A consumer brand wants a battery-powered curtain opener, made for it under contract. The buyers rent their homes, or find heavy curtains hard to reach. They want to keep the rod or rail they have, without drilling or wiring. The opener hangs behind the curtain, drives itself along the track and takes the curtain with it.

The householder fits it without tools, and one box serves both rods and rails. A pull on the curtain by hand must start it. It obeys a phone at home, and from elsewhere through the home's 2.4 GHz Wi-Fi; a USB-A power socket in the room can be assumed. The householder can change the batteries, and a cell put in backwards must do no harm.

It is a middle-priced product. Cost matters in every piece, but an opener that slips or falls comes back to the shop.

| Need | Target or limit |
|---|---|
| Curtain | up to 10 kg, sliding friction on its track about 0.15 |
| Speed | at least 100 mm/s |
| Rods | round, 8 to 40 mm |
| Rails | I-rails, and U-rails with a slot up to 15 mm; runner eyes within 10 mm of the rail's underside, clear for 2 mm |
| Body, from the track down, without track fittings | at most 185 mm high, 95 wide, 65 deep |
| Mass hanging from the track | at most 520 g |
| Rating | 7.2 V, 8 W, IP20 |
| Charging | USB-C, in place |
| Time between charges | 3 months at two runs of 3 m a day |
| Surroundings | indoors behind sunlit glass, up to 50 °C |
| Volume | 60,000 a year |

# The design

**1. Grip decides the layout.** A 10 kg curtain drags with 10 × 9.81 × 0.15 = 15 N. A driven wheel resting on top of a rod grips only with the robot's weight: 4.1 N × 0.7 = 3 N. So the wheel runs under the track, and springs pull the robot up against it. This also suits rails, whose tops are out of reach.

**2. One stroke for every track.** Springing the wheel would mean moving motor and gears too. Instead the wheel is fixed, and two passive sliders, 72 mm apart, carry the track fittings. Rods of 8 and 40 mm draw them out by about 10 and 45.1 mm, so the stroke is 46.
- Each slider has two springs of 0.65 mm wire, 7.8 mm outside, with 22 active coils: 0.226 N/mm. They are 97 mm long when free and 67 fitted.
- Less the robot's weight, the four press the tyre on with 4 × 0.226 × 40 − 4.1 = 32 N on the thinnest rod, and 64 N on the thickest.
- At a friction of 0.7 that grips with 22 to 45 N.
- On a rail the hooks' runners bear this pull and drag too: up to 4 × 0.226 × 75 × 0.15 = 10 N, so 25 N with the curtain.

**3. Two fittings on one quarter-turn lock.** For rails, a swivelling hook of 1.6 mm spring-temper stainless wire enters a runner's eye. A sideways 20 N bends it with 20 × 10.9 / 0.40 = 540 MPa. The springs' 34 N add at most 34 × 4.2 / 0.40 = 360, and that temper yields only above 1,000. For rods, a C-shaped hanger reaches over with two rollers in a 120° vee, which centres any diameter. A closed ring would need the rod taken down. The hanger's arm carries 34 N × 33 mm = 1.1 N m for good, so it is PA6-GF30 with a rib toward the rod. Its weakest straight section, at the head's mouth, sees about 38 MPa.

**4. Side modules that come off.** Sliders and springs sit in two modules that clip to the body. With a module off, its fitting turns 90° and lifts away; with it on, the body's flank blocks that turn. Rigid lugs take the lift, and two pinched latches hold each module on. The worst case is 20 N outward on a fully raised hanger: 20 × 205 / 43.5 = 94 N, or 47 N per barb; a pull test must show that its root holds.

**5. The motor lies under the wheel.** A 370 motor is 24.4 mm across and 30.8 long, so it cannot fit in a wheel of 26 × 18. A larger wheel would add height. Below the wheel, the motor lies in a tower 56 mm wide, with the cells under it. The tyre's 18 mm spans a 15 mm slot.

**6. Gears that a hand can turn.** A worm would give the ratio in one stage, but would lock against a pull. Four spur stages give 4 × 4 × 4.17 × 1.5 = 100 to 1.
- At 1.1 A the wheel gets (1.1 − 0.15) × 5.2 × 100 × 0.7 = 0.35 N m; 15 N at 13 mm radius needs 0.20, and 25 N on a rail 0.325.
- The bridge's limit of 1.8 A gives 0.6 N m.
- Turning the idle motor backward takes about 0.15 × 5.2 × 100 / 0.7 / 13 = 9 N at the tread, well inside the grip.
- The last mesh passes 0.6 N m / 6.3 mm = 95 N, so its gears are sintered steel. The two fast gears are PA6 and acetal, for quiet.
- An encoder on the motor's tail feels a hand start and counts the travel.

**7. One moulding lines up the wheel.** Two 684 bearings carry the axle, one in the motor support and one in the front shell. The rear shell's two upper screw tubes locate both parts, so the bearings do not depend on a chain of mouldings. The rear bearing takes 70% of the tyre's load, 45 N, besides the gear's push.

**8. Cells, charging and radio.** Two 18650 cells in series give 7.2 V. They stand behind a sliding cover, with the main board in front. The contacts are soldered to the board and pass through the bay's floor, so there is no battery lead. Ribs keep a reversed cell off the plus contact, and a thermistor between the cells guards charging. The USB-C port faces down.

A run of 3 m takes 26 s at 0.7 A, or 5 mAh, so three months use about 900 of 2,000 mAh. That leaves 0.5 mA for standby, or 0.3 mA on a rail, where 25 N take 1.04 A: too little for Wi-Fi. The robot therefore speaks Bluetooth, and a separate USB-A gateway holds the Wi-Fi. One six-wire lead, 50 mm long, joins motor and encoder to the board.

**Making, at 60,000 a year**
- Shells, modules, latches and hanger heads: ABS, injection moulded, with walls mostly 1.8 to 2 mm. Openings where the mould's halves shut on each other lean 3°.
- Sliders, hanger arms, motor support and gear cover: PA6-GF30, moulded, for stiffness under lasting load.
- Rollers and spring guides: moulded acetal, which slides dry.
- Axle: cold headed, then milled and ground. The PA6 hub is moulded on it, and the TPU tyre on the hub.
- Slow gears: pressed and sintered. The third is hardened; the wheel gear stays soft for its press fit.
- Springs coiled, hooks bent, contacts stamped.
- Bought: motor, bearings, cells, pins, clips, connectors, and one length of each thread-forming screw (seven of 2.6 × 10, eleven of 2.2 × 6).

**Assembly and service**
1. Build the drive on the motor support: motor, wheel, gears, cover.
2. Screw the main board into the rear shell, then the drive; plug in the lead from the front.
3. Close the front shell with four screws from behind. Insert the cells and slide the cover up.
4. Hook springs and guides into each slider, lay this unit and the latches in the module, and screw on its cover.
5. Turn the hook heads on and clip the modules to the body.
6. Weld the hangers and the gateway.

The householder can reach cells, modules and fittings. With the modules off, the drive comes out after four shell screws, its lead and three drive screws.

**Check against the brief**
- Curtain of 10 kg: the motor has the torque. Grip is to be tested: on an 8 mm rod the tyre needs a friction of 0.47 to pull. It needs 0.63 to reach the 20 N at which the controller recognises an end, so a slick thin rod may make it slip there. On rails the target is missed: a drag of 25 N passes those 20 N, so the controller would stop in mid-run. Before release its limit there must be raised above 25 N, and the grip, hooks and latches checked at the new value.
- Speed: met at 7.2 V, with 116 mm/s at the rated load against 100. Each volt less costs 25, so cells at 6 V still give about 108 for 15 N, but 88 for a rail's 25 N. That is a miss, unless the robot asks for a charge at 6.5 V or gets a stronger motor.
- Rods: the stroke covers the range, with 0.9 mm left at 40 mm, less tolerances still to be added up. Below about 10 mm the rod touches the rollers' rounded inner corners, and one of 8 mm clears the head between the rollers by less than 1 mm; both are to be tested.
- Rails: the hook reaches 11 mm above the underside, for 10 asked, and its 1.6 mm wire fits the 2 mm eye. Over a 15 mm slot only about 0.7 mm of tread bears on each lip; to be tested.
- Body: met, 166 × 85 × 56 mm of 185 × 95 × 65.
- Mass: met by estimate, 420 g, or less than 470 g with hangers, of 520 g.
- Rating: met; 7.2 V × 1.1 A = 7.9 W, and no opening admits a finger to a live part.
- Charging in place: met, by the port in the base. Three months: to be tested, as it hangs on the standby current.
- Hand start: to be tested, since the motor's magnetic detent, and on rails the runners' 10 N, add to the 9 N.
- 50 °C: to be tested, above all creep in the hanger arms. Lithium-ion cells are usually charged only up to 45 °C, so the charger must wait for hotter ones to cool.
- No tools, and harmless reversed cells: met by the latches, quarter turns and ribs, which stand 3.7 mm high beside a contact of 3.2.
- Phone and Wi-Fi: planned, but the radios and antennas aren't in the model yet; range to be tested.
- Volume: the processes suit it. Cost: not costed; each piece must be priced before release.

Two more weak spots. The slider springs reach 8 × 17.2 × 7.15 / (π × 0.65³) = 1,140 MPa at full stroke, so they may relax on thick rods; they must be preset, and their loss at 50 °C worked out. With 20 N sideways on a raised hanger, a slider bears on its guides with 108 and 88 N. At a friction of 0.2 that holds it against its own springs until the pull eases. The guides must stand further apart, or their friction stay below 34 / 196 = 0.17.

design.py (build123d, millimetres) builds the pieces and their assembly, and ends with product, the parts list, where each made piece names the folder of its shop programs. Part 1 of 3:

FILE: design.py
"""Battery curtain robot with two clip-on side modules, its two rod hangers and its USB gateway."""

from functools import cache
from math import acos, atan2, copysign, cos, degrees, pi, radians, sin, tan

from build123d import *


# Moulding
WALL, THIN_WALL, RIB, LIP = 2, 1.6, 1.2, 0.95
DRAFT, RIB_DRAFT, PIN_DRAFT = 1, 0.6, 0.5
SHUT_OFF = 3  # the lean of a window's edges, where the mould's halves shut on each other
PLAY, SEAM, GRIP = 0.2, 0.1, 0.03  # running play, gap at a lip, interference of a press fit in plastic
LEAD, SMALL_LEAD, PILOT_PLAY, BLEND = 0.4, 0.3, 0.04, 0.8  # lead-in chamfers, play of a tapered dowel or pilot (at worst a light press), radius on outer edges
GATE_SINK = 0.5  # room for a gate's vestige, on top of the running play
FINE_SEAM = (0.4, 0.25)  # width, depth
DIRECTOR_W, DIRECTOR_H = 0.6, 0.35  # the ridge that melts in an ultrasonic weld; it is drawn as moulded, reaching into its mate

# Body: x along the track, y to the back, z up from its base
WIDTH, DEPTH, HEIGHT = 85, 56, 166
FACE_Y, BODY_R, FLANK_X, SHOULDER_Z = DEPTH / 2, 23, 29.5, 94
TOWER_X, TOWER_Z, TOWER_R, CROWN_R = 28, 163, 10, 8.5
BUTTON_Z, SENSOR_Z, LAMP_Z = 71, 50.5, 30
BUTTON_D, SENSOR_D, LAMP_D = 9, 3, 2
LIP_H, WHEEL_SLOT_X, WHEEL_SLOT_Y = 1.5, 9.4, 9.8
INSIDE_R, BAY_R, LEDGE_R = 1, 0.8, 0.6  # in the corners of the flanks, and at the floor and the root of the battery bay
SHELL_SCREWS = [(x, z) for half, z in ((13, 11), (20, 153)) for x in (-half, half)]
SHELL_JOINT_Y, SHELL_HEAD_Y, TUBE_D, TUBE_BORE, COLLAR_L = -11, -9, 8.2, 5.4, 5
SOUND_SLOTS_X, SOUND_SLOT = (17, 20, 23), (1.1, 6.5)  # in the base
WALL_RIBS_Z = (36, 60, 108, 126)
BUTTON_SKIRT_D, BUTTON_SKIRT_Y, BUTTON_STEM_D, BUTTON_STEP, BUTTON_STROKE = 10.8, -20, 5.8, WALL + 0.5, 0.3
BUTTON_WELL_D = BUTTON_SKIRT_D + 2 * (PLAY + GATE_SINK)
PIPE_D, PIPE_SEAT_Y, PIPE_END_Y = 3.8, -21.5, -0.6

# Thread-forming screws, one length of each: diameter, length, head, pilot hole, clearance hole, boss
BIG, BIG_L, BIG_HEAD, BIG_PILOT, BIG_CLEAR, BIG_BOSS = 2.6, 10, 4.9, 2.15, 2.9, 5.6
SMALL, SMALL_L, SMALL_HEAD, SMALL_PILOT, SMALL_CLEAR, SMALL_BOSS = 2.2, 6, 4.2, 1.8, 2.4, 4.6

# Battery bay for two 18650 cells, and its sliding cover
CELL_D, CELL_L, CELL_X, CELL_Y = 18.4, 65, 9.4, 16.1
BAY_X, BAY_Z, BAY_FLOOR_Y, BAY_WALL, CRADLES_Z = 18.9, (20, 90), 6.4, 1.5, (32, 78)
CELL_Z = (sum(BAY_Z) - CELL_L) / 2
COVER_X, COVER_Z, COVER_Y, LEDGE_Y, COVER_SLIDE = 24.6, (17, 92), FACE_Y - WALL, 24.2, 80
CATCH_X, CATCH_Z, CATCH_LEG, CATCH_FOOT, COVER_TONGUE = (21.6, 24), 24, 1.6, 13, (24, 3)
COVER_TONGUE_Y = (COVER_Y - 0.3, COVER_Y + 0.7)
CATCH_T, CATCH_RAMP = 1.5, 0.8
CATCH_Y = LEDGE_Y - 0.05 - CATCH_T
DETENT_Z, DETENT_H, DETENT_ANGLE = 34.8, 0.5, 35  # a bump on each catch: the two let go at about 8 N, at 1.2% strain
FOAM_SIZE, FOAM_R, FOAM_Z, FOAM_RECESS = (30, 12, 2.5), 1, (40, 70), 1  # the cells squeeze it by a third
CONTACT_T, CONTACT_W, CONTACT_R, CONTACT_TOP_Y, CONTACT_TIP = 0.35, 8, 0.7, 24.3, 2.5
CONTACT_H, CONTACT_BENDS = 3.2, (171, 29)  # the cell presses the crown back by 0.7, with 5 N
LEG_W, LEG_PITCH, LEG_OUT, LEG_HOLE = 1.3, 5, 1.2, 1.6
PLUS_RIB_X, PLUS_RIB_H, PLUS_RIB_Y = 5.2, 3.7, 21.5  # only a cell's button reaches the contact between these ribs
SIGN_BAR, SIGN_H, SIGN_INSET = (5, 1.2), 0.3, 7.5
BEAD_Z, BEAD_D, BEAD_Y, BEAD_LEG, BEAD_PITCH, BEAD_HOLE = 66, 2.4, 11.65, 0.3, 1.27, 0.6  # thermistor that touches both cells

# Wheel and drive
WHEEL_D, WHEEL_W, HUB_D, HUB_KEYS, HUB_KEY = 26, 18, 21, 8, (1.6, 2, 5)
WHEEL_AT = (0, HEIGHT - WHEEL_D / 2)
AXLE_D, AXLE_BODY_D, AXLE_SEAT_D, AXLE_COLLAR_D, AXLE_SEAT_L, AXLE_FLAT = 4, 4.8, 5, 5.5, 12, 1.5
BEARING_D, BEARING_W, BEARING_RELIEF_D, BEARING_BOSS_D = 9, 4, 7.6, 12.2  # 684ZZ
FRONT_BEARING_Y, REAR_BEARING_Y = -19.5, 7.4  # the faces toward the wheel
GEAR_GRIP, FLAT_RELIEF_D = 0.01, 0.8  # the wheel gear's press fit: 225 MPa of hoop stress
AXLE_SHOULDER_Y = FRONT_BEARING_Y + 0.3  # end play for the shells' tolerances
STAGES = ((0.4, 12, 48), (0.5, 12, 48), (0.6, 12, 50), (0.7, 12, 18))  # module, pinion, wheel: 100 to 1
MESH_ANGLES = (0, -80, -115, -90)  # from each wheel to its pinion
SHIFT, BACKLASH = 0.3, 0.05
PLATE_Y, LID_Y, LID_TOP_Z = (10, 12.4), 21.7, 158.4
GEAR_Y, NEAR_ROW_Y, FAR_ROW_Y, WHEEL_GEAR_Y = (12.6, 21.5), (12.8, 16.3), (18.3, 21.3), (12.8, 17.8)
PIN_D, GEAR_BORE, SINTERED_BORE, THRUST_D, GEAR_PIN_L, GEAR_PIN_Y = 2.5, 2.65, 2.6, 8.6, 14, PLATE_Y[0]
LID_PIN_BORE, LID_CLEAR = 2.65, 2.6  # the cover's holes for pins and screws leave room for the scatter of two mouldings
LID_RECESS_D, LID_RECESS_DEPTH = 7, 0.6  # over the pinion, for the motor shaft's length and end play
GEAR_GATE_TRACK = (4.9, 9.2)  # the moulded gears' gates run over ring grooves between these diameters
MOTOR_D, MOTOR_L, MOTOR_BOSS_D, MOTOR_SHAFT_D, MOTOR_SHAFT_L, MOTOR_TAIL_L = 24.4, 30.8, 6.4, 2, 11.5, 4.2  # 370 can
MOTOR_HOLES, MOTOR_TAGS, MOTOR_TAP_L, MOTOR_KNURL, MOTOR_SCREW_L, PINION_L = 17, 18.4, 2.4, (2.04, 5), 4, 6  # the screws go 1.6 into the can
MAGNET_D, MAGNET_L, MAGNET_POLES = 16, 1.5, 6  # pinion and magnet are pressed on flush with the shaft's ends
DRIVE_SCREWS, EAR_R = ((21, 132), (-20, 103), (20, 102)), 4
LID_SCREWS = ((10, 125), (-18.2, 137.7), (-11, 98.8))
LID_DOWELS, DOWEL_D, DOWEL_L, DOWEL_SLOT_L, FORK = ((16.2, 122), (-20.3, 113.5)), 2, 3.6, 2.5, (37.2, 12)
MOTOR_TAIL_Y = PLATE_Y[0] - MOTOR_L

# Boards and what stands on them
BOARD_Y, BOARD_T, BOARD_X, BOARD_Z, TONGUE_X, TONGUE_Z = 1.6, 1.6, 22, (17.5, 92.5), 7.5, 2.3
BOARD_SCREWS, BOARD_BOSS_Y, BOARD_RIB_X = ((0, 40), (0, 60)), 10, 16
USB_C_SIZE, USB_C_MOUTH, USB_C_Z = (8.94, 3.2, 6.8), (8.34, 2.56, 6.2), 1.1  # USB Type-C receptacle
USB_C_GRIP = (13, 7)  # room for a USB Type-C plug's grip of 12.35 x 6.5
SWITCH_W, SWITCH_H, PLUNGER_D, PLUNGER_H, PLUNGER_GRIP = 6, 3.5, 3.5, 9.5, 3
POLE, SOCKET_T, SOCKET_H, PLUG_SEAT, PLUG_L = 2, 4.8, 6, 1.2, 6.8  # JST PH
DRIVE_SOCKET_AT, MOTOR_SOCKET_AT, LEAD_LOOP_Y = (0, 80), (0, 93.5), (-4.5, -23.5)
SENSOR_BOARD_D, SENSOR_BOARD_T, TAG_HOLE, SENSOR_TAB = 24, 1, 1.8, ((-8.5, 8.5), (89.5, 108))

# Side modules
MODULE_X, MODULE_WALL, SLIDER_X, STROKE, MODULE_OFF = FLANK_X + PLAY, 1.8, 36, 46, 10
BACK_X, CORNER_AT = MODULE_X + MODULE_WALL, (WIDTH / 2 - BODY_R, BODY_R - FACE_Y)
LATCH_Z, LATCH_L, LATCH_X, LATCH_PROUD, LATCH_STROKE = 46, 28.4, 36.5, 0.5, 2
LATCH_RIBS = ((31.7, 23), (33.5, 19), (35.2, 15))  # place, length
LATCH_BACK_Y, LATCH_EAR_Y, LATCH_EAR_L, LATCH_SEAT_Y, LATCH_SPRING_X = 16.4, 17.8, 32.6, 20.6, 33.4
BARB_W, BARB_SHANK_Y, BARB_Y, BARB_X, BARB_TIP_X, BARB_TIP_W = 10, 18.2, 19.9, 27, 23.4, 7
BARB_LAND, BARB_RAMP, BARB_NOSE_L, BARB_NOSE_T = 0.2, 32, 0.8, 0.9  # the nose finds the hole, and the ramp presses the button in
LUGS_Z, LUG_W, LUG_T, LUG_X, LUG_TIP_X, LUG_TIP = (26, 78), 12, 2.8, 26.4, 23, (9, 1)  # the lugs enter before the barbs
STEM_W, STEM_T, STEM_FLANGE, STEM_BAYS, BAR_Z, BAR_TAPER, SHELF_Z = 8, 8, 2.4, 5, (18.5, 22), 6, 90.4
SPRING_Y, SPRING_D, SPRING_WIRE, LATCH_SPRING_D, LATCH_SPRING_WIRE, LATCH_NEST = 8.3, 7.8, 0.65, 3.4, 0.4, 0.5
ROD_D, ROD_HEAD, ROD_BLADE, ROD_FOOT = 3.2, 1.4, (6, 2), 1.6  # the guide in each spring
BAR_W, STOP_Z = 2 * SPRING_Y + STEM_T, BAR_Z[1] + STROKE + SEAM
GUIDE_Y, RAILS_Y = BAR_W / 2 + PLAY, (-2.8, 2.8)
MODULE_SCREWS, MODULE_HEAD_X, MODULE_JOINT_X = ((-15, 80), (15, 80), (0, 14)), 31.8, 33
SHELL_GATE_Z, SHELL_GATE_ROOM = 71, (5, 6.5)  # a pocket in each module's back clears the gates of the shells

# Hook heads and their quarter-turn lock
HEAD_Z, HEAD_W, HEAD_L, HEAD_R, HEAD_H, CAP_H, HEAD_CHAMFER = SHOULDER_Z + 0.3, 14.6, 22, 5, 21, 4, 0.25
NECK_D, NECK_R, NECK_CORE = 7.2, 0.35, 2.4  # 35 mm3 in bending: 39 MPa under 20 N at a hanger's head
KEY_L, KEY_W, KEY_H, KEY_FLOOR = 10.2, 4, 3.2, 4
PLUG_D, PLUG_LIFT = 5.5, 5
CLIP_GROOVE_D, CLIP_D, CLIP_T, CLIP_Z, PLUG_FOOT = 4, 9, 0.7, 9.8, 1.8  # E-clip DIN 6799
HOOK_WIRE, HOOK_R, HOOK_NECK_R, HOOK_H, HOOK_ROOT, HOOK_HEAD = 1.6, 4.2, 2, 12.5, 8.5, (2.8, 0.8)
HOOK_NECK = degrees(acos(HOOK_NECK_R / (HOOK_NECK_R + HOOK_R)))
HOOK_NECK_Z = HOOK_H - HOOK_WIRE / 2 - HOOK_R - (HOOK_NECK_R + HOOK_R) * sin(radians(HOOK_NECK))
HOOK_SWEEP = HOOK_NECK + 190

# Rod hangers, about the slider's axis, z from the sole
FOOT_W, FOOT_H, FOOT_Y, KNEE_Z = 14.4, 14.3, (-9.4, 26.5), 19
ARM_Y, ARM_W, ARM_FLARE_Z, ARM_TOP_Z, ARM_RIB_Y, ARM_RIB_W = (31.2, 36), 9.2, 30, 71.3, (25.3, 28.6), 3.5
ARM_RIB_R = 4  # the rib runs out into the foot
KNEE_WEB = 2  # it carries the rib on through the knee's pocket
CORD_SLOT_AT, CORD_SLOT, CORD_SLOT_DEPTH = (10, 9), (12, 3.6), 2.8
VEE, VEE_APEX_Z, VEE_LEG, VEE_BEND_R, VEE_R, VEE_WALL = 30, 83.8, 36.3, 21, 10.5, 1.8
VEE_SEAM, VEE_GROOVE = 0.5, (0.35, 0.45)  # over the centre line; the groove's width and depth
GROOVE_LIFT = 1.7  # the groove's floor is centred above the seam, which gives it draft
WINDOW, ROLLER_PIN = (8.9, 26.4), (6.9, 32.9)  # along a leg from the apex
WINDOW_DROP, ROLLER_DROP, ROLLER_D, ROLLER_BORE = 4, 5, 14.4, 2.7  # for rods of 8 to 40
VEE_MOUTH_Z, VEE_PEG_Y, VEE_PEG_D, PIN_STOP_Z, CROSS_PIN_AT, CROSS_PIN_D, CROSS_PIN_L = 54, -33, 2.5, 64.3, (33.6, 68.3), 1.5, 12
MOUTH_TAPER = 3  # the socket's mouth is eased, so that the arm bears inside it and not on its lip
THRUST_RIB_X, THRUST_RIB_R = 2.6, 2

# Gateway, z from the tip of its cap
STICK_L, STICK_W, STICK_R, STICK_WALL = 86, 27.5, 3, 1.5
STICK_T = 11
STICK_SEAM_Z, STICK_SEAM_X, CAP_GAP, CAP_SPRING = (20.3, 24.8), (8.5, 12), 0.25, 0.15
STICK_KEY_AT, STICK_KEY_D, STICK_KEY_NECK, STICK_KEY_L, STICK_SLIT = (8.5, 40.8), 4.1, 1.4, 5.8, 0.6
STICK_SWITCH_AT, STICK_SWITCH_H, STICK_KEY_GAP, STICK_NECK_T = (STICK_KEY_AT[0], STICK_KEY_AT[1] + 1.1), 1.6, 0.25, 1
STICK_BOARD_X, STICK_BOARD_Z, STICK_BOARD_Y, STICK_BOARD_T, STICK_PEGS = 10.5, (22.8, 77.5), 0.6, 1, ((-7.6, 35), (7.6, 50))
USB_A_SIZE, USB_A_OUT = (12, 4.5), 14.7  # USB Type-A plug

HANGERS_AT, HANGERS_TURN, GATEWAY_AT = ((97, 232, 85), (185, 225, 86)), (84, 78), (66, -32.5, 9)

CUT, KEEP, SIDES = Mode.SUBTRACT, Mode.INTERSECT, (-1, 1)
SKETCH_PLANES = {"x": (Plane.YZ, 1), "y": (Plane.XZ, -1), "z": (Plane.XY, 1)}


def polar(radius, angle):
    return Vector(radius * cos(radians(angle)), radius * sin(radians(angle)))


def gear_centres():
    """Motor, three gears and wheel, laid out backward from the wheel."""
    centres = [WHEEL_AT]
    for (module, pinion, wheel), angle in zip(STAGES[::-1], MESH_ANGLES[::-1]):
        at = Vector(centres[0]) + polar(module * (pinion + wheel) / 2, angle)
        centres.insert(0, (at.X, at.Y))
    return centres


MOTOR_AT, *GEARS_AT, _ = gear_centres()
MOTOR_SCREWS = [(MOTOR_AT[0], MOTOR_AT[1] + side * MOTOR_HOLES / 2) for side in SIDES]


# ---- Sketches and features that many pieces use


def span(size, middle=0):
    return middle - size / 2, middle + size / 2


def sided(side, pair):
    return side * pair[0], side * pair[1]


def lean(height):
    return height * tan(radians(RIB_DRAFT))


def oblong(across, high, radius=0):
    with BuildSketch() as sketch, Locations((sum(across) / 2, sum(high) / 2)):
        size = abs(across[1] - across[0]), abs(high[1] - high[0])
        if radius:
            RectangleRounded(*size, radius)
        else:
            Rectangle(*size)
    return sketch.sketch


def disc(at, diameter):
    with BuildSketch() as sketch, Locations(at):
        Circle(diameter / 2)
    return sketch.sketch


def slot(at, length, width, turn=0):
    with BuildSketch() as sketch, Locations(at):
        SlotOverall(length, width, rotation=turn)
    return sketch.sketch


def outline(*corners):
    """A polygon; a corner's third number is its radius."""
    with BuildSketch() as sketch:
        with BuildLine():
            Polyline([corner[:2] for corner in corners], close=True)
        make_face()
        for u, v, radius in (corner for corner in corners if len(corner) == 3):
            fillet(sketch.vertices().sort_by_distance((u, v, 0))[0], radius)
    return sketch.sketch


def belt(circles, grow=0):
    """The outline round circles (centre, radius) that follow each other anticlockwise."""
    rounds = [(Vector(at), radius + grow) for at, radius in circles]
    pairs = list(zip(rounds, rounds[1:] + rounds[:1]))
    normals = [degrees(atan2((b - a).Y, (b - a).X) - acos((ra - rb) / (b - a).length)) for (a, ra), (b, rb) in pairs]
    with BuildSketch() as sketch:
        with BuildLine():
            for k, ((a, ra), (b, rb)) in enumerate(pairs):
                CenterArc(a, ra, normals[k - 1], (normals[k] - normals[k - 1]) % 360)
                Line(a + polar(ra, normals[k]), b + polar(rb, normals[k]))
        make_face()
    return sketch.sketch


def teeth(module, count, shift):
    """Involute teeth of 20 degrees, the first on +x."""
    pressure = radians(20)
    pitch_r = module * count / 2
    base_r, tip_r, root_r = pitch_r * cos(pressure), pitch_r + module * (1 + shift), pitch_r - module * (1.25 - shift)
    half = (module * (pi / 2 + 2 * shift * tan(pressure)) - BACKLASH) / (2 * pitch_r) + tan(pressure) - pressure
    start_r = max(base_r, root_r)
    radii = [start_r + (tip_r - start_r) * (k / 4) ** 1.5 for k in range(5)]
    flank = [(r, degrees(half - tan(acos(base_r / r)) + acos(base_r / r))) for r in radii]
    with BuildLine() as tooth:
        for side in SIDES:
            Spline([polar(r, side * angle) for r, angle in flank])
            if root_r < base_r:
                Line(polar(root_r, side * flank[0][1]), polar(base_r, side * flank[0][1]))
        CenterArc((0, 0), tip_r, -flank[-1][1], 2 * flank[-1][1])
        CenterArc((0, 0), root_r, flank[0][1], 360 / count - 2 * flank[0][1])
    with BuildSketch() as sketch:
        make_face([edge.rotate(Axis.Z, 360 * k / count) for k in range(count) for edge in tooth.edges()])
    return sketch.sketch


def pad(sketch, axis, start, end, draft=DRAFT, mode=Mode.ADD):
    """Extrudes a sketch along an axis. It has its size at start, and narrows by the draft toward end."""
    plane, way = SKETCH_PLANES[axis]
    rise = way * (end - start)
    for face in sketch.faces():
        prism = Solid.extrude(face, (0, 0, rise))
        if draft:
            walls = [wall for wall in prism.faces() if abs(wall.normal_at().Z) < 0.5]
            prism = prism.draft(walls, Plane((0, 0, 0), z_dir=(0, 0, rise)), draft)
        add(plane.offset(way * start).location * prism, mode=mode)


def box(x, y, z, mode=Mode.ADD):
    pad(oblong(x, y), "z", *z, draft=0, mode=mode)


def bore(at, diameter, axis, mouth, end, draft=0, lead=LEAD):
    """A hole with a lead-in at its mouth."""
    pad(disc(at, diameter), axis, mouth, end, draft, CUT)
    pad(disc(at, diameter + 2 * lead), axis, mouth, mouth + copysign(lead, end - mouth), 45, CUT)


def director(rim, middle, axis, level, way):
    """The weld's ridge round a flat rim. rim(inset) gives the outline; the ridge stands so far in as middle."""
    flank = degrees(atan2(DIRECTOR_W / 2 - 0.02, DIRECTOR_H))
    with BuildPart() as ridge:
        pad(rim(middle - DIRECTOR_W / 2), axis, level, level + way * DIRECTOR_H, flank)
        pad(rim(middle + DIRECTOR_W / 2), axis, level, level + way * DIRECTOR_H, -flank, CUT)
    return ridge.part


def sharp_edges(part):
    def turn(edge):
        first, second = (face.normal_at(edge @ 0.5) for face in part.faces() if edge in face.edges())
        return first.get_angle(second)

    return [edge for edge in part.edges() if turn(edge) > 30]


def turned(*corners, mode=Mode.ADD):
    """Revolves a half section (radius, z) about z."""
    revolve(Plane.XZ * outline(*corners), Axis.Z, mode=mode)


# ---- The skin


@cache
def body_form(side, inset=0):
    """The front (-1) or rear (1) half of body and tower, or the room inside it."""
    face_y = side * (FACE_Y - inset)
    with BuildPart() as lower:
        pad(oblong(span(WIDTH - 2 * inset), (inset, SHOULDER_Z - inset)), "y", 0, face_y)
        fillet([e for e in lower.edges() if abs(e.center().Y) > 1 and e.center().Z < SHOULDER_Z - BODY_R], BODY_R - inset)
        if not inset:  # the shoulders' blend runs out into the face
            fillet([e for e in lower.faces().sort_by(Axis.Z)[-1].edges() if abs(e.center().Y) > 1], BLEND)
        pad(oblong(span(2 * (FLANK_X - inset)), (-WALL, HEIGHT)), "y", 0, side * DEPTH, mode=KEEP)
        if inset == WALL:
            flanks = [lower.faces().sort_by(Axis.X)[end] for end in (0, -1)]
            fillet([e for flank in flanks for e in flank.edges() if abs(e.center().Y) > 1 and e.center().Z < SHOULDER_Z - BODY_R], INSIDE_R)
    with BuildPart() as form:
        pad(oblong(span(2 * (TOWER_X - inset)), (SHOULDER_Z - 2 * WALL, TOWER_Z - inset)), "y", 0, face_y)
        fillet([e for e in form.edges() if abs(e.center().Y - face_y) < 0.1 and abs(e.center().X) > 1], TOWER_R - inset)
        fillet([e for e in form.edges() if abs(e.center().Y) > 1 and e.center().Z > TOWER_Z - CROWN_R], CROWN_R - inset)
        add(lower.part)
    return form.part


@cache
def rim_outline(inset):
    """The body's outline at the joint of its shells."""
    return Plane.XZ.to_local_coords(body_form(1, inset).faces().sort_by(Axis.Y)[0])


@cache
def module_form(inset=0):
    """The rounded box of the lower body, beyond the right flank."""
    with BuildPart() as form:
        box(span(WIDTH - 2 * inset), span(DEPTH - 2 * inset), (inset, HEIGHT))
        fillet(form.edges().filter_by(Axis.Z) + form.edges().group_by(Axis.Z)[0], BODY_R - inset)
        pad(oblong(span(2 * DEPTH), (-WALL, SHOULDER_Z - inset)), "x", MODULE_X, WIDTH, mode=KEEP)
    return form.part


def on_leg(along, below, side=1):
    """A point (y, z) of a hanger's head: along a leg from the apex, and square below its centre line."""
    at = polar(along, -VEE) + polar(below, -VEE - 90)
    return side * at.X, VEE_APEX_Z + at.Y


def leg_place(along, below, side):
    way = polar(1, -VEE)
    return Plane((0, *on_leg(along, below, side)), x_dir=(0, -side * way.Y, way.X), z_dir=(0, side * way.X, way.Y)).location


@cache
def vee_form(inset=0):
    """A hanger's head: a bent tube with ball ends."""
    radius, start = VEE_R - inset, VEE_BEND_R * tan(radians(VEE))
    with BuildPart() as leg:
        with BuildSketch(Plane.XZ):
            with BuildLine():
                Polyline((0, VEE_LEG + radius), (0, start), (radius, start), (radius, VEE_LEG))
                CenterArc((0, VEE_LEG), radius, 0, 90)
            make_face()
        revolve(axis=Axis.Z)
    with BuildPart() as form:
        bend = Axis((0, 0, VEE_APEX_Z - VEE_BEND_R / cos(radians(VEE))), (1, 0, 0))
        revolve(leg_place(start, 0, 1) * disc((0, 0), 2 * radius), bend, 2 * VEE)
        for side in SIDES:
            add(leg_place(0, 0, side) * leg.part)
    return form.part


def under_seam(rise=0):
    """The side view of all that lies under the seam of a hanger's head."""
    (y, z), far = on_leg(VEE_LEG, 0), 2 * VEE_LEG
    z, apex = z + VEE_SEAM + rise, VEE_APEX_Z + VEE_SEAM + rise
    return outline((-far, 0), (far, 0), (far, z), (y, z, VEE_BEND_R), (0, apex, VEE_BEND_R), (-y, z, VEE_BEND_R), (-far, z))


def stick_outline(inset):
    return slot((0, STICK_L / 2), STICK_L - 2 * inset, STICK_W - 2 * inset, 90)


@cache
def stick_form(side, inset=0):
    """The front (-1) or rear (1) half of the gateway with its cap."""
    with BuildPart() as form:
        pad(stick_outline(inset), "y", 0, side * (STICK_T / 2 - inset))
        fillet(form.edges().group_by(Axis.Y)[0 if side < 0 else -1], STICK_R - inset)
    return form.part


def over_cap(rise=0):
    """The front view of all that lies above the gateway's cap."""
    (inner, outer), (low, high) = STICK_SEAM_X, (z + rise for z in STICK_SEAM_Z)
    steps = [(-outer, high, 2), (-inner, low, 2), (inner, low, 2), (outer, high, 2)]
    return outline((-STICK_W, high), *steps, (STICK_W, high), (STICK_W, 2 * STICK_L), (-STICK_W, 2 * STICK_L))


# ---- Body


def latch_hole(side, flank):
    with BuildPart() as hole:
        pad(oblong(sided(side, (LATCH_BACK_Y - LATCH_STROKE - 0.3, BARB_SHANK_Y + PLAY)), span(BARB_W + 3 * PLAY, LATCH_Z)), "x", flank * LUG_X, flank * WIDTH, 0)
    return hole.part


@cache
def rim_notches(side):
    """What both shells leave open at their joint: wheel slot, notches for the modules' lugs, charging port."""
    start, (port_w, port_t) = -side * 2 * LIP_H, (size + 0.5 for size in USB_C_SIZE[:2])
    with BuildPart() as notches:
        pad(disc(WHEEL_AT, WHEEL_D + 1.4), "y", start, side * WHEEL_SLOT_Y)
        pad(oblong(span(2 * WHEEL_SLOT_X), (WHEEL_AT[1], HEIGHT + 1)), "y", side * WHEEL_SLOT_Y, start, -SHUT_OFF)
        for flank in SIDES:
            for z in LUGS_Z:
                pad(oblong(sided(flank, (LUG_X, FLANK_X + 1)), span(LUG_T + PILOT_PLAY, z)), "y", side * (LUG_W / 2 + PLAY), start, -SHUT_OFF)
        for (width, thickness), top in (((port_w, port_t), WALL + PLAY), (USB_C_GRIP, USB_C_Z - SEAM)):
            pad(oblong(span(width), (3 * start, side * thickness / 2), thickness / 2 - SEAM), "z", -1, top, 0)
        pad(oblong(span(WIDTH), (-1, 2 * HEIGHT)), "y", start, side * DEPTH, SHUT_OFF, KEEP)
    return notches.part


def sound_slots():
    width, length = SOUND_SLOT
    with BuildPart() as slots:
        for x in SOUND_SLOTS_X:
            pad(oblong(span(width, x), (-1, WALL + 1)), "y", -length, 0, -SHUT_OFF)
    return slots.part


def make_front_shell():
    inside = -(FACE_Y - WALL)
    with BuildPart() as shell:
        add(body_form(-1))
        with BuildPart(mode=CUT):
            add(body_form(-1, WALL))
            for x, z in SHELL_SCREWS:
                pad(disc((x, z), BIG_BOSS), "y", SHELL_JOINT_Y, -DEPTH, -RIB_DRAFT, CUT)
                web = oblong(span(RIB, x), (z, -WALL)) if z < SHOULDER_Z else oblong((x, 2 * x), span(RIB, z))
                pad(web, "y", SHELL_JOINT_Y - (3 if z < SHOULDER_Z else COLLAR_L + 1), -DEPTH, -RIB_DRAFT, CUT)
            for z in WALL_RIBS_Z:
                pad(oblong(span(WIDTH), span(RIB, z)), "y", inside + (0.5 if abs(z - MOTOR_AT[1]) < MOTOR_D / 2 else 3), -DEPTH, -RIB_DRAFT, CUT)
            pad(disc(WHEEL_AT, BEARING_BOSS_D), "y", FRONT_BEARING_Y, -DEPTH, -DRAFT, CUT)
            pad(disc((0, BUTTON_Z), BUTTON_WELL_D + 2.6), "y", BUTTON_SKIRT_Y, -DEPTH, -DRAFT, CUT)
            for z in (SENSOR_Z, LAMP_Z):
                pad(disc((0, z), PIPE_D + 2 * RIB), "y", PIPE_SEAT_Y, -DEPTH, -DRAFT, CUT)
        pad(rim_outline(LIP), "y", 0, -LIP_H - PLAY, 0, CUT)
        add([rim_notches(-1), sound_slots(), *(latch_hole(-1, flank) for flank in SIDES)], mode=CUT)
        for x, z in SHELL_SCREWS:
            pad(disc((x, z), BIG_PILOT), "y", SHELL_JOINT_Y, inside + (5.5 if z < SHOULDER_Z else 2), PIN_DRAFT, CUT)
        bore(WHEEL_AT, BEARING_D - GRIP, "y", FRONT_BEARING_Y, FRONT_BEARING_Y - BEARING_W)
        pad(disc(WHEEL_AT, BEARING_RELIEF_D), "y", FRONT_BEARING_Y, inside + 0.6, mode=CUT)
        pad(disc((0, BUTTON_Z), BUTTON_WELL_D), "y", inside, BUTTON_SKIRT_Y, -DRAFT, CUT)
        for z, diameter in ((BUTTON_Z, BUTTON_D), (SENSOR_Z, SENSOR_D), (LAMP_Z, LAMP_D)):
            pad(disc((0, z), diameter), "y", inside, -FACE_Y, 0, CUT)
        for z in (SENSOR_Z, LAMP_Z):
            pad(disc((0, z), PIPE_D), "y", inside, PIPE_SEAT_Y, 0, CUT)
    return shell.part


def bay_form(grow=0):
    """The room in the battery bay, or the outside of its walls."""
    with BuildPart() as form:
        pad(oblong(span(2 * (BAY_X + grow)), (BAY_Z[0] - grow, BAY_Z[1] + grow), 1 + grow), "y", BAY_FLOOR_Y - grow, DEPTH, -DRAFT)
        fillet(form.edges().group_by(Axis.Y)[0], BAY_R + grow)
    return form.part


def tongue_window():
    width, length = COVER_TONGUE
    with BuildPart() as window:
        box(span(width + 2 * PLAY), (LEDGE_Y - 1, COVER_TONGUE_Y[1] + 0.05), (COVER_Z[1] - 0.3, COVER_Z[1] + length + PLAY))
    return window.part


def plus_ribs(z, inward, x):
    """Two ribs beside a plus contact. A reversed cell's flat end stops on them, 0.4 short of the leaf."""
    with BuildPart() as ribs:
        for side in SIDES:
            pad(oblong(span(THIN_WALL, x + side * PLUS_RIB_X), (z - inward, z + inward * PLUS_RIB_H)), "y", BAY_FLOOR_Y, CONTACT_TOP_Y, PIN_DRAFT)
        ramp = [(PLUS_RIB_Y, z + inward * PLUS_RIB_H), (CONTACT_TOP_Y, z + inward * RIB), (CONTACT_TOP_Y, z + inward * PLUS_RIB_H)]
        pad(outline(*ramp), "x", *span(WIDTH), 0, CUT)
    return ribs.part


def detent(face_y, play=0):
    """The side view of the bump on a catch, or of its notch under the ledge."""
    crest, slope = face_y + DETENT_H + play, 1 / tan(radians(DETENT_ANGLE))
    end = CATCH_Z + CATCH_FOOT
    return outline((face_y, DETENT_Z - DETENT_H * slope), (crest, DETENT_Z + play * slope), (crest, end + play), (face_y, end + 2 * play))


def make_rear_shell():
    """The two upper screw tubes flank the axle. They locate both of its bearings: the motor support by its forks, the front shell by their collars."""
    board_back = BOARD_Y + BOARD_T
    with BuildPart() as shell:
        add(body_form(1))
        with BuildPart(mode=CUT):
            add(body_form(1, WALL))
            with BuildPart(mode=CUT) as bay:
                add(bay_form(BAY_WALL))
                box(span(WIDTH), (LEDGE_Y, DEPTH), (0, COVER_Z[1] + RIB))
                fillet(bay.faces().filter_by(Axis.Y).sort_by(Axis.Y)[1].inner_wires()[0].edges(), LEDGE_R)
            for side in SIDES:
                pad(oblong(sided(side, (BAY_X + 1, CATCH_X[1] + PLAY + RIB)), (0, CATCH_Z + 1)), "y", CATCH_Y - DETENT_H - THIN_WALL, DEPTH, -DRAFT, CUT)
            for x, z in DRIVE_SCREWS:
                pad(disc((x, z), BIG_BOSS), "y", PLATE_Y[1], DEPTH, -RIB_DRAFT, CUT)
                pad(oblong((x, 2 * x), span(RIB, z)), "y", PLATE_Y[1] + 2, DEPTH, -RIB_DRAFT, CUT)
            for at in BOARD_SCREWS:
                pad(disc(at, SMALL_BOSS + 0.6), "y", board_back, BAY_FLOOR_Y, -DRAFT, CUT)
            for side in SIDES:
                pad(oblong(span(RIB, side * BOARD_RIB_X), BAY_Z), "y", board_back, BAY_FLOOR_Y, -DRAFT, CUT)
            pad(oblong(span(RIB), (0, BAY_Z[0])), "y", board_back, DEPTH, -RIB_DRAFT, CUT)
            for x, z in SHELL_SCREWS[2:]:
                pad(oblong((x, 2 * x), span(RIB, z)), "y", 0, DEPTH, -RIB_DRAFT, CUT)
                pad(oblong((x, 2 * x), span(TUBE_BORE, z)), "y", FACE_Y - TOWER_R, DEPTH, -RIB_DRAFT, CUT)
        with BuildPart() as lip:
            pad(rim_outline(LIP + SEAM), "y", 0, -LIP_H, 0)
            chamfer(lip.edges().group_by(Axis.Y)[0], LEAD)
            pad(rim_outline(WALL), "y", 0, -LIP_H, 0, CUT)
        with BuildPart():
            for at in SHELL_SCREWS:
                pad(disc(at, TUBE_D), "y", SHELL_JOINT_Y, DEPTH, -RIB_DRAFT)
            add(body_form(1, WALL / 2) + body_form(-1, WALL / 2), mode=KEEP)
        for at in SHELL_SCREWS[2:]:
            pad(disc(at, TUBE_D), "y", SHELL_JOINT_Y, SHELL_JOINT_Y - COLLAR_L, RIB_DRAFT)
            bore(at, BIG_BOSS + PILOT_PLAY + 2 * lean(COLLAR_L), "y", SHELL_JOINT_Y - COLLAR_L, SHELL_JOINT_Y, RIB_DRAFT)
        add([rim_notches(1), *(latch_hole(1, flank) for flank in SIDES)], mode=CUT)
        with BuildPart(mode=CUT):
            add(bay_form())
            for z in CRADLES_Z:
                pad(oblong(span(WIDTH), span(THIN_WALL - PLAY, z)), "y", CELL_Y - 4, 0, -DRAFT, CUT)
            for side in SIDES:
                pad(disc((side * CELL_X, CELL_Y), CELL_D), "z", BAY_Z[0] + 1, BAY_Z[1] - 1, 0)
            for at in BOARD_SCREWS:
                pad(disc(at, SMALL_BOSS), "y", BOARD_BOSS_Y, 0, -DRAFT, CUT)
        for side in SIDES:
            for z, inward in zip(BAY_Z, (1, -1)):
                x, plus = side * CELL_X, side != inward
                window = oblong(span(CONTACT_W + 3 * PLAY, x), (z, z + inward * (CONTACT_H + LEAD)))
                pad(window, "y", BAY_FLOOR_Y, BAY_FLOOR_Y + 2 * BAY_R, -DRAFT, CUT)
                box(span(RIB + 1, x), (BAY_FLOOR_Y, CELL_Y + 2), (z - inward, z))  # a seat without draft behind the contact's crown
                pad(window, "y", board_back, BAY_FLOOR_Y, 0, CUT)
                pad(window, "y", BAY_FLOOR_Y - BAY_WALL + LEAD, BAY_FLOOR_Y - BAY_WALL, -45, CUT)
                for across, high in (SIGN_BAR, SIGN_BAR[::-1])[: 1 + plus]:  # polarity signs
                    pad(oblong(span(across, x), span(high, z + inward * SIGN_INSET)), "y", BAY_FLOOR_Y, BAY_FLOOR_Y + SIGN_H, 0)
                if plus:
                    add(plus_ribs(z, inward, x))
        bore((0, BEAD_Z), BEAD_D + 1, "y", BAY_FLOOR_Y - BAY_WALL, BAY_FLOOR_Y)
        box(span(2 * (COVER_X + PLAY)), (COVER_Y, DEPTH), (0, COVER_Z[1] + PLAY), CUT)
        box(span(FOAM_SIZE[0] + 1), (CELL_Y + CELL_D / 2, DEPTH), (0, BAY_Z[0] + 1), CUT)
        box(span(COVER_TONGUE[0] + 2 * PLAY), (COVER_TONGUE_Y[0] - SEAM, DEPTH), (BAY_Z[1] - 1, COVER_Z[1]), CUT)
        add(tongue_window(), mode=CUT)
        for side in SIDES:
            way, ledge_z = sided(side, (CATCH_X[0] - PLAY, CATCH_X[1] + PLAY)), CATCH_Z + CATCH_LEG + 0.05
            pad(oblong(way, (0, ledge_z)), "y", CATCH_Y - DETENT_H - PLAY, DEPTH, -DRAFT, CUT)
            pad(outline((LEDGE_Y, ledge_z - PLAY), (LEDGE_Y + CATCH_RAMP, ledge_z - PLAY), (LEDGE_Y, ledge_z + 1.5 * CATCH_RAMP)), "x", *way, 0, CUT)
            pad(detent(CATCH_Y + CATCH_T, SEAM), "x", *way, 0, CUT)
        for at in SHELL_SCREWS:
            pad(disc(at, TUBE_BORE), "y", SHELL_HEAD_Y, DEPTH, -RIB_DRAFT, CUT)
            pad(disc(at, BIG_CLEAR), "y", SHELL_JOINT_Y, SHELL_HEAD_Y, 0, CUT)
        for at in DRIVE_SCREWS:
            pad(disc(at, BIG_PILOT), "y", PLATE_Y[1], LEDGE_Y, PIN_DRAFT, CUT)
        for at in BOARD_SCREWS:
            pad(disc(at, SMALL_PILOT), "y", board_back, BOARD_BOSS_Y - RIB, 0, CUT)
    return shell.part


def make_battery_cover():
    """It slides up: a tongue and two catches go under the shell, and the catches, long enough to spring, click into notches."""
    (low, high), foot_y, tip_z = COVER_Z, (CATCH_Y, CATCH_Y + CATCH_T), CATCH_Z + CATCH_FOOT
    (under, over), tongue_z = COVER_TONGUE_Y, high + COVER_TONGUE[1]
    with BuildPart() as cover:
        pad(outline((-COVER_X, low, 6), (COVER_X, low, 6), (COVER_X, high), (-COVER_X, high)), "y", COVER_Y, DEPTH, 0)
        add(body_form(1), mode=KEEP)
        for k in range(3):
            pad(slot((0, high - 8 - 3 * k), 16 - 4 * k, 1.4), "y", FACE_Y - 0.4, DEPTH, 0, CUT)
        for z in FOAM_Z:
            pad(oblong(span(FOAM_SIZE[0] + 3 * PLAY), span(FOAM_SIZE[1] + 3 * PLAY, z), FOAM_R), "y", COVER_Y, COVER_Y + FOAM_RECESS, mode=CUT)
        pad(outline((under, high - 1), (over, high - 1), (over, tongue_z - 1), (over - LEAD, tongue_z), (under, tongue_z)), "x", *span(COVER_TONGUE[0]), 0)
        for side in SIDES:
            box(sided(side, CATCH_X), (CATCH_Y, COVER_Y), (CATCH_Z, CATCH_Z + CATCH_LEG))
            box(sided(side, CATCH_X), foot_y, (CATCH_Z, tip_z))
            pad(detent(foot_y[1]), "x", *sided(side, CATCH_X), 0)
            ramp = [(foot_y[1] + DETENT_H, DETENT_Z + LEAD), (foot_y[1] + DETENT_H, tip_z), (foot_y[1] + DETENT_H - 1.5 * CATCH_RAMP, tip_z)]
            pad(outline(*ramp), "x", *sided(side, CATCH_X), 0, CUT)
    return cover.part


def make_foam_pad():
    with BuildPart() as foam:
        pad(oblong(span(FOAM_SIZE[0]), span(FOAM_SIZE[1]), FOAM_R), "z", 0, FOAM_SIZE[2], 0)
    return foam.part


CONTACT_BEND_Y = CONTACT_TOP_Y - CONTACT_R - CONTACT_T


def contact_leaf():
    """The straight length of a contact's leaf, from its hairpin to its crown."""
    middle_r, rise = CONTACT_R + CONTACT_T / 2, radians(180 - CONTACT_BENDS[0])
    return (CONTACT_H - CONTACT_T - 2 * middle_r) / sin(rise)


def make_contact():
    """A hairpin, z from the bay's end wall. Its legs are soldered in the main board, and the cell presses its back flat on the wall."""
    middle_r, (hairpin, crown) = CONTACT_R + CONTACT_T / 2, CONTACT_BENDS
    with BuildPart() as contact:
        with BuildSketch(Plane.YZ):
            with BuildLine():
                back = Line((BOARD_Y - LEG_OUT, CONTACT_T / 2), (CONTACT_BEND_Y, CONTACT_T / 2))
                bend = JernArc(back @ 1, back % 1, middle_r, hairpin)
                leaf = Line(bend @ 1, bend @ 1 + polar(contact_leaf(), hairpin))
                top = JernArc(leaf @ 1, leaf % 1, middle_r, crown)
                Line(top @ 1, top @ 1 + polar(CONTACT_TIP, hairpin + crown))
            trace(line_width=CONTACT_T)
        extrude(amount=CONTACT_W / 2, both=True)
        with BuildPart(mode=CUT):
            box(span(CONTACT_W), (0, BOARD_Y + BOARD_T), (0, CONTACT_T))
            for x in span(LEG_PITCH):
                box(span(LEG_W, x), (0, BOARD_Y + BOARD_T), (0, CONTACT_T), CUT)
    return contact.part


def make_front_button():
    """z runs inward from its face. Four ribs in the stem grip the switch's plunger; the skirt keeps it in the shell."""
    cap_r, skirt_r, stem_r = BUTTON_D / 2 - PLAY, BUTTON_SKIRT_D / 2, BUTTON_STEM_D / 2
    step, skirt = BUTTON_STEP, FACE_Y + BUTTON_SKIRT_Y
    seat = FACE_Y + BOARD_Y - PLUNGER_H
    end, socket_r = seat + PLUNGER_GRIP, (PLUNGER_D + PLAY) / 2
    with BuildPart() as button:
        turned((0, 0), (cap_r, 0, 0.3), (cap_r, step), (skirt_r, step), (skirt_r - 0.08, skirt), (skirt_r - 1.1, skirt), (skirt_r - 1.2, step + RIB),
               (stem_r + 0.2, step + RIB), (stem_r, end), (socket_r, end), (socket_r, seat), (1.4, seat), (1.2, THIN_WALL), (0, THIN_WALL))
        for angle in range(0, 360, 90):
            pad(disc(polar((PLUNGER_D + 1 - 3 * GRIP) / 2, angle), 1), "z", seat, end - 0.4, 0)
    return button.part


def light_pipe(tip_d):
    """z runs inward from the face of the body."""
    tip_r, seat_r, seat_end, end = (tip_d - PLAY) / 2, (PIPE_D - PLAY) / 2, FACE_Y + PIPE_SEAT_Y, FACE_Y + PIPE_END_Y
    with BuildPart() as pipe:
        turned((0, 0.1), (tip_r, 0.1), (tip_r, WALL), (seat_r - PLAY, WALL), (seat_r, WALL + PLAY), (seat_r, seat_end), (1.4, end), (0, end))
    return pipe.part


def make_sensor_pipe():
    return light_pipe(SENSOR_D)


def make_lamp_pipe():
    return light_pipe(LAMP_D)


# ---- Drive: its round pieces are built about z, which points to the front, with z = 0 at y = 0


def gear_room():
    tips = [(at, module * (wheel / 2 + 1 - SHIFT) + 0.7) for at, (module, _, wheel) in zip(GEARS_AT, STAGES)]
    return [*tips[::-1], (MOTOR_SCREWS[0], 3.8)]

def gate_track(at, face_y, way):
    """A ring groove that clears the gate on a gear's face; the gear bears on the land inside it."""
    land, outer = GEAR_GATE_TRACK
    with BuildPart() as groove:
        pad(disc(at, outer), "y", face_y, face_y + way * GATE_SINK, SHUT_OFF)
        pad(disc(at, land), "y", face_y, face_y + way * GATE_SINK, -SHUT_OFF, CUT)
    return groove.part


def make_motor_support():
    """Two forks beside the bearing sit on the screw tubes of the rear shell. One of the cover's dowels stands in a hole, the other in a slot that points at it."""
    third, second = [(at, radius + THIN_WALL + PLAY) for at, radius in gear_room()[:2]]
    ears = [(at, EAR_R) for at in DRIVE_SCREWS]
    low_lid, high_lid = [(at, SMALL_BOSS / 2 + 0.5) for at in (LID_SCREWS[2], LID_SCREWS[1])]
    hole_at, slot_at = LID_DOWELS
    slot_turn = degrees(atan2(hole_at[1] - slot_at[1], hole_at[0] - slot_at[0]))
    with BuildPart() as support:
        pad(belt([ears[0], third, high_lid, second, ears[1], low_lid, ears[2]]), "y", *PLATE_Y, 0)
        pad(oblong(span(FORK[0]), span(FORK[1], WHEEL_AT[1]), 1), "y", *PLATE_Y, 0)
        for at in SHELL_SCREWS[2:]:
            bore(at, TUBE_D + PILOT_PLAY + 2 * lean(PLATE_Y[1] - SHELL_JOINT_Y), "y", *PLATE_Y[::-1], RIB_DRAFT)
        with BuildPart():
            pad(belt(gear_room(), THIN_WALL), "y", PLATE_Y[1], LID_Y)
            pad(belt(gear_room()), "y", PLATE_Y[1], LID_Y, -DRAFT, CUT)
            pad(oblong(span(15), (WHEEL_AT[1], HEIGHT)), "y", PLATE_Y[1], LID_Y, -DRAFT, CUT)
        for at in LID_SCREWS + LID_DOWELS:
            pad(disc(at, SMALL_BOSS), "y", LID_Y, PLATE_Y[1], -RIB_DRAFT)
        for at in LID_SCREWS:
            bore(at, SMALL_PILOT, "y", LID_Y, PLATE_Y[1], PIN_DRAFT, SMALL_LEAD)
        bore(hole_at, DOWEL_D + PILOT_PLAY, "y", LID_Y, PLATE_Y[1], PIN_DRAFT, SMALL_LEAD)
        for grow, end, draft in ((0, PLATE_Y[1], PIN_DRAFT), (2 * SMALL_LEAD, LID_Y - SMALL_LEAD, 45)):
            pad(slot(slot_at, DOWEL_SLOT_L + grow, DOWEL_D + PILOT_PLAY + grow, slot_turn), "y", LID_Y, end, draft, CUT)
        pad(disc(WHEEL_AT, BEARING_BOSS_D), "y", PLATE_Y[0], REAR_BEARING_Y)
        bore(WHEEL_AT, BEARING_D - GRIP, "y", REAR_BEARING_Y, REAR_BEARING_Y + BEARING_W)
        bore(MOTOR_AT, MOTOR_BOSS_D + SEAM, "y", *PLATE_Y)
        holes = [(WHEEL_AT, BEARING_RELIEF_D), *((at, 3.3) for at in MOTOR_SCREWS), *((at, BIG_CLEAR) for at in DRIVE_SCREWS)]
        for at, diameter in holes:
            pad(disc(at, diameter), "y", *PLATE_Y, 0, CUT)
        for at in GEARS_AT:
            bore(at, PIN_D - GRIP, "y", *PLATE_Y[::-1], lead=SMALL_LEAD)
        add(gate_track(GEARS_AT[1], PLATE_Y[1], -1), mode=CUT)
        with BuildPart():  # the pins stop on floors; the first is a ledge beside the motor
            for at, diameter in zip(GEARS_AT, (PIN_D + 4, PIN_D + 2, PIN_D + 2)):
                pad(disc(at, diameter), "y", GEAR_PIN_Y, WHEEL_W / 2 + 1.5 * PLAY)
            pad(disc(MOTOR_AT, MOTOR_D + SEAM), "y", GEAR_PIN_Y, 0, -DRAFT, CUT)
    return support.part


def make_gear_cover():
    back, pin_end = LID_Y + THIN_WALL, GEAR_PIN_Y + GEAR_PIN_L + PLAY
    with BuildPart() as cover:
        pad(belt(gear_room(), THIN_WALL - PLAY), "y", LID_Y, back, 0)
        box(span(WIDTH), (0, DEPTH), (LID_TOP_Z, HEIGHT), CUT)
        for at in LID_SCREWS:
            pad(disc(at, SMALL_BOSS + 0.4), "y", LID_Y, back, 0)
            pad(disc(at, LID_CLEAR), "y", LID_Y, back, 0, CUT)
        for at in LID_DOWELS:  # they enter before the pins do
            pad(disc(at, SMALL_BOSS), "y", LID_Y, back, 0)
            pad(disc(at, DOWEL_D), "y", LID_Y, LID_Y - DOWEL_L, PIN_DRAFT)
        for at in GEARS_AT:
            pad(disc(at, PIN_D + 3), "y", back, pin_end + 1)
            bore(at, LID_PIN_BORE, "y", LID_Y, pin_end, lead=SMALL_LEAD)
        add(gate_track(GEARS_AT[0], LID_Y, 1), mode=CUT)
        pad(disc(MOTOR_AT, LID_RECESS_D), "y", LID_Y, LID_Y + LID_RECESS_DEPTH, mode=CUT)
    return cover.part


def make_motor_pinion():
    module, count, _ = STAGES[0]
    with BuildPart() as pinion:
        extrude(teeth(module, count, SHIFT), PINION_L, dir=(0, 0, 1))
        bore((0, 0), MOTOR_SHAFT_D, "z", PINION_L, 0, lead=SMALL_LEAD)
    return pinion.part


def cluster(stage, wheel_y, pinion_y, bore=GEAR_BORE, draft=PIN_DRAFT):
    """The wheel of one stage with the pinion of the next."""
    (module, _, count), (next_module, next_count, _) = STAGES[stage : stage + 2]
    with BuildPart() as gear:
        pad(teeth(module, count, -SHIFT), "z", *sided(-1, wheel_y), 0)
        pad(teeth(next_module, next_count, SHIFT), "z", *sided(-1, pinion_y), 0)
        pad(disc((0, 0), 2 * PIN_D - 0.2), "z", *sided(-1, GEAR_Y), 0)
        pad(disc((0, 0), THRUST_D), "z", -sum(wheel_y) / 2, -GEAR_Y[wheel_y > pinion_y], 0)
        for end in GEAR_Y:
            pad(disc((0, 0), bore), "z", -sum(GEAR_Y) / 2, -end, -draft, CUT)
    return gear.part


def make_first_gear():
    return cluster(0, FAR_ROW_Y, (GEAR_Y[0], FAR_ROW_Y[0]))


def make_second_gear():
    return cluster(1, NEAR_ROW_Y, (NEAR_ROW_Y[1], GEAR_Y[1]))


def make_third_gear():
    return cluster(2, (FAR_ROW_Y[0], GEAR_Y[1]), (GEAR_Y[0], FAR_ROW_Y[0]), SINTERED_BORE, draft=0)


def axle_section(grow=0):
    with BuildSketch() as section:
        Circle(AXLE_D / 2 + grow)
        with Locations((AXLE_FLAT + grow, 0)):
            Rectangle(AXLE_D, AXLE_D, align=(Align.MIN, Align.CENTER), mode=CUT)
    return section.sketch


def gear_bore():
    """The axle's section, with a round relief at each corner of the flat."""
    with BuildSketch() as section:
        add(axle_section(-GEAR_GRIP / 2))
        for side in SIDES:
            add(disc(polar(AXLE_D / 2 - PLAY, side * degrees(acos(2 * AXLE_FLAT / AXLE_D))), FLAT_RELIEF_D))
    return section.sketch


def make_wheel_gear():
    module, _, count = STAGES[3]
    with BuildPart() as gear:
        pad(teeth(module, count, -SHIFT), "z", *sided(-1, WHEEL_GEAR_Y), 0)
        pad(gear_bore(), "z", *sided(-1, WHEEL_GEAR_Y), 0, CUT)
        pad(axle_section(LEAD), "z", -WHEEL_GEAR_Y[0], -WHEEL_GEAR_Y[0] - LEAD - PLAY, 45, CUT)
    return gear.part


def axle_profile():
    journal, body, seat, collar = AXLE_D / 2, AXLE_BODY_D / 2, AXLE_SEAT_D / 2, AXLE_COLLAR_D / 2
    back, front, half, lead = -WHEEL_GEAR_Y[1] - PLAY, -FRONT_BEARING_Y + BEARING_W, AXLE_SEAT_L / 2, 0.3
    return [(0, back), (journal - lead, back), (journal, back + lead), (journal, -REAR_BEARING_Y), (collar, -REAR_BEARING_Y), (collar, -half), (seat, -half),
            (seat, half), (body, half + lead), (body, -AXLE_SHOULDER_Y), (journal, -AXLE_SHOULDER_Y), (journal, front - lead), (journal - lead, front), (0, front)]


def make_axle():
    with BuildPart() as axle:
        turned(*axle_profile())
        box((AXLE_FLAT, AXLE_D), span(AXLE_D), (-WHEEL_GEAR_Y[0], -FACE_Y), CUT)
    return axle.part


@cache
def make_hub():
    """Moulded on the knurled seat of the axle; keys on its rim hold the tyre."""
    rim, half, bore, web, end = HUB_D / 2, WHEEL_W / 2, AXLE_SEAT_D / 2, WALL / 2, AXLE_SEAT_L / 2
    side = [(bore, end), (bore + 1.9, end), (bore + 2, web), (rim - 1.9, web), (rim - 1.75, half), (rim - 0.15, half)]
    with BuildPart() as hub:
        turned(*side, (rim, 0), *((r, -z) for r, z in side[::-1]))
        with PolarLocations(rim, HUB_KEYS):
            Box(*HUB_KEY)
    return hub.part


def make_tyre():
    tread, half = WHEEL_D / 2, WHEEL_W / 2
    with BuildPart() as tyre:
        turned((HUB_D / 2 - 1, -half), (tread - 0.15, -half, 0.8), (tread, 0), (tread - 0.15, half, 0.8), (HUB_D / 2 - 1, half))
        add(make_hub(), mode=CUT)
    return tyre.part


# ---- Boards, bare; their parts stand on +z


LEG_HOLES = [(side * CELL_X + x, z + inward * CONTACT_T / 2) for z, inward in zip(BAY_Z, (1, -1)) for side in SIDES for x in span(LEG_PITCH)]
BEAD_HOLES = [(x, BEAD_Z) for x in span(BEAD_PITCH)]


def make_main_board():
    (low, high), half = BOARD_Z, BOARD_X
    right = [(TONGUE_X, TONGUE_Z, 1), (TONGUE_X, low, 1), (half, low, 1), (half, high, 1)]
    with BuildPart() as board:
        pad(outline(*right, *((-x, z, r) for x, z, r in right[::-1])), "z", 0, BOARD_T, 0)
        for places, diameter in ((BOARD_SCREWS, SMALL_CLEAR), (LEG_HOLES, LEG_HOLE), (BEAD_HOLES, BEAD_HOLE)):
            for at in places:
                pad(disc(at, diameter), "z", 0, BOARD_T, 0, CUT)
    return board.part


def make_sensor_board():
    with BuildPart() as board:
        with BuildSketch() as plan:
            add(disc(MOTOR_AT, SENSOR_BOARD_D))
            add(oblong(*SENSOR_TAB))
            fillet(plan.vertices().filter_by_position(Axis.Y, 0, SENSOR_TAB[1][1] + 1).filter_by_position(Axis.X, -MOTOR_D, SENSOR_TAB[0][1] + 1), 1)
            add(disc(MOTOR_AT, MOTOR_BOSS_D + PLAY), mode=CUT)
            for side in SIDES:
                add(disc((MOTOR_AT[0] + side * MOTOR_TAGS / 2, MOTOR_AT[1]), TAG_HOLE), mode=CUT)
        extrude(amount=SENSOR_BOARD_T)
    return board.part


def make_gateway_board():
    (low, high), half = STICK_BOARD_Z, STICK_BOARD_X
    right = [(half - 2, low), (half, low + 5), (half, high - 3), (half - 1.5, high)]
    with BuildPart() as board:
        pad(outline(*right, *((-x, z) for x, z in right[::-1])), "z", 0, STICK_BOARD_T, 0)
        for at in STICK_PEGS:
            pad(disc(at, 2.2), "z", 0, STICK_BOARD_T, 0, CUT)
    return board.part


# ---- Side modules, built as the right one; turned about z they are the left one


def latch_window(side):
    low, high = span(LATCH_L + PLAY, LATCH_Z)
    lean = (LATCH_X - MODULE_X + 1) * tan(radians(SHUT_OFF))
    edge = LATCH_X + 1.5 * PLAY
    with BuildPart() as window:
        pad(outline((MODULE_X - 1, low - lean), (edge, low, 2.3), (edge, high, 2.3), (MODULE_X - 1, high + lean)), "y", side * (LATCH_BACK_Y - 1), side * FACE_Y, 0)
        pad(oblong(span(DEPTH), (0, SHOULDER_Z)), "x", MODULE_X - WALL, WIDTH, SHUT_OFF, KEEP)
    return window.part


def stem_notch():
    with BuildPart() as notch:
        pad(oblong(span(STEM_W + 2 * PLAY), (SHELF_Z, SHOULDER_Z + 1)), "x", SLIDER_X + STEM_T / 2 + PLAY, FLANK_X, -SHUT_OFF)
    return notch.part


def make_module_cover():
    with BuildPart() as cover:
        add(module_form())
        fillet([e for e in cover.faces().sort_by(Axis.Z)[-1].edges() if e.center().X > MODULE_X + SEAM], BLEND)
        with BuildPart(mode=CUT):  # the seam down its side is a groove in one moulding
            box((FLANK_X, WIDTH), span(FINE_SEAM[0]), (0, SHOULDER_Z))
            add(module_form(FINE_SEAM[1]), mode=CUT)
        with BuildPart(mode=CUT):
            add(module_form(MODULE_WALL))
            for at in MODULE_SCREWS:
                pad(disc(at, SMALL_BOSS), "x", MODULE_JOINT_X, WIDTH, -DRAFT, CUT)
            for y in RAILS_Y:
                pad(oblong(span(RIB, y), (BAR_Z[1], SHELF_Z - 1)), "x", SLIDER_X + STEM_T / 2 + PLAY, WIDTH, -DRAFT, CUT)
            for side in SIDES:
                for z in span(LATCH_L - 3 * WALL, LATCH_Z):  # guides for the latch buttons
                    pad(oblong(sided(side, (LATCH_BACK_Y - LATCH_STROKE, FACE_Y)), span(RIB, z)), "x", LATCH_X + 1.5 * PLAY, WIDTH, -DRAFT, CUT)
        add([stem_notch(), *(latch_window(side) for side in SIDES)], mode=CUT)
        for at in MODULE_SCREWS:
            pad(disc(at, SMALL_PILOT), "x", MODULE_JOINT_X, MODULE_JOINT_X + 5.4, 0, CUT)
    return cover.part
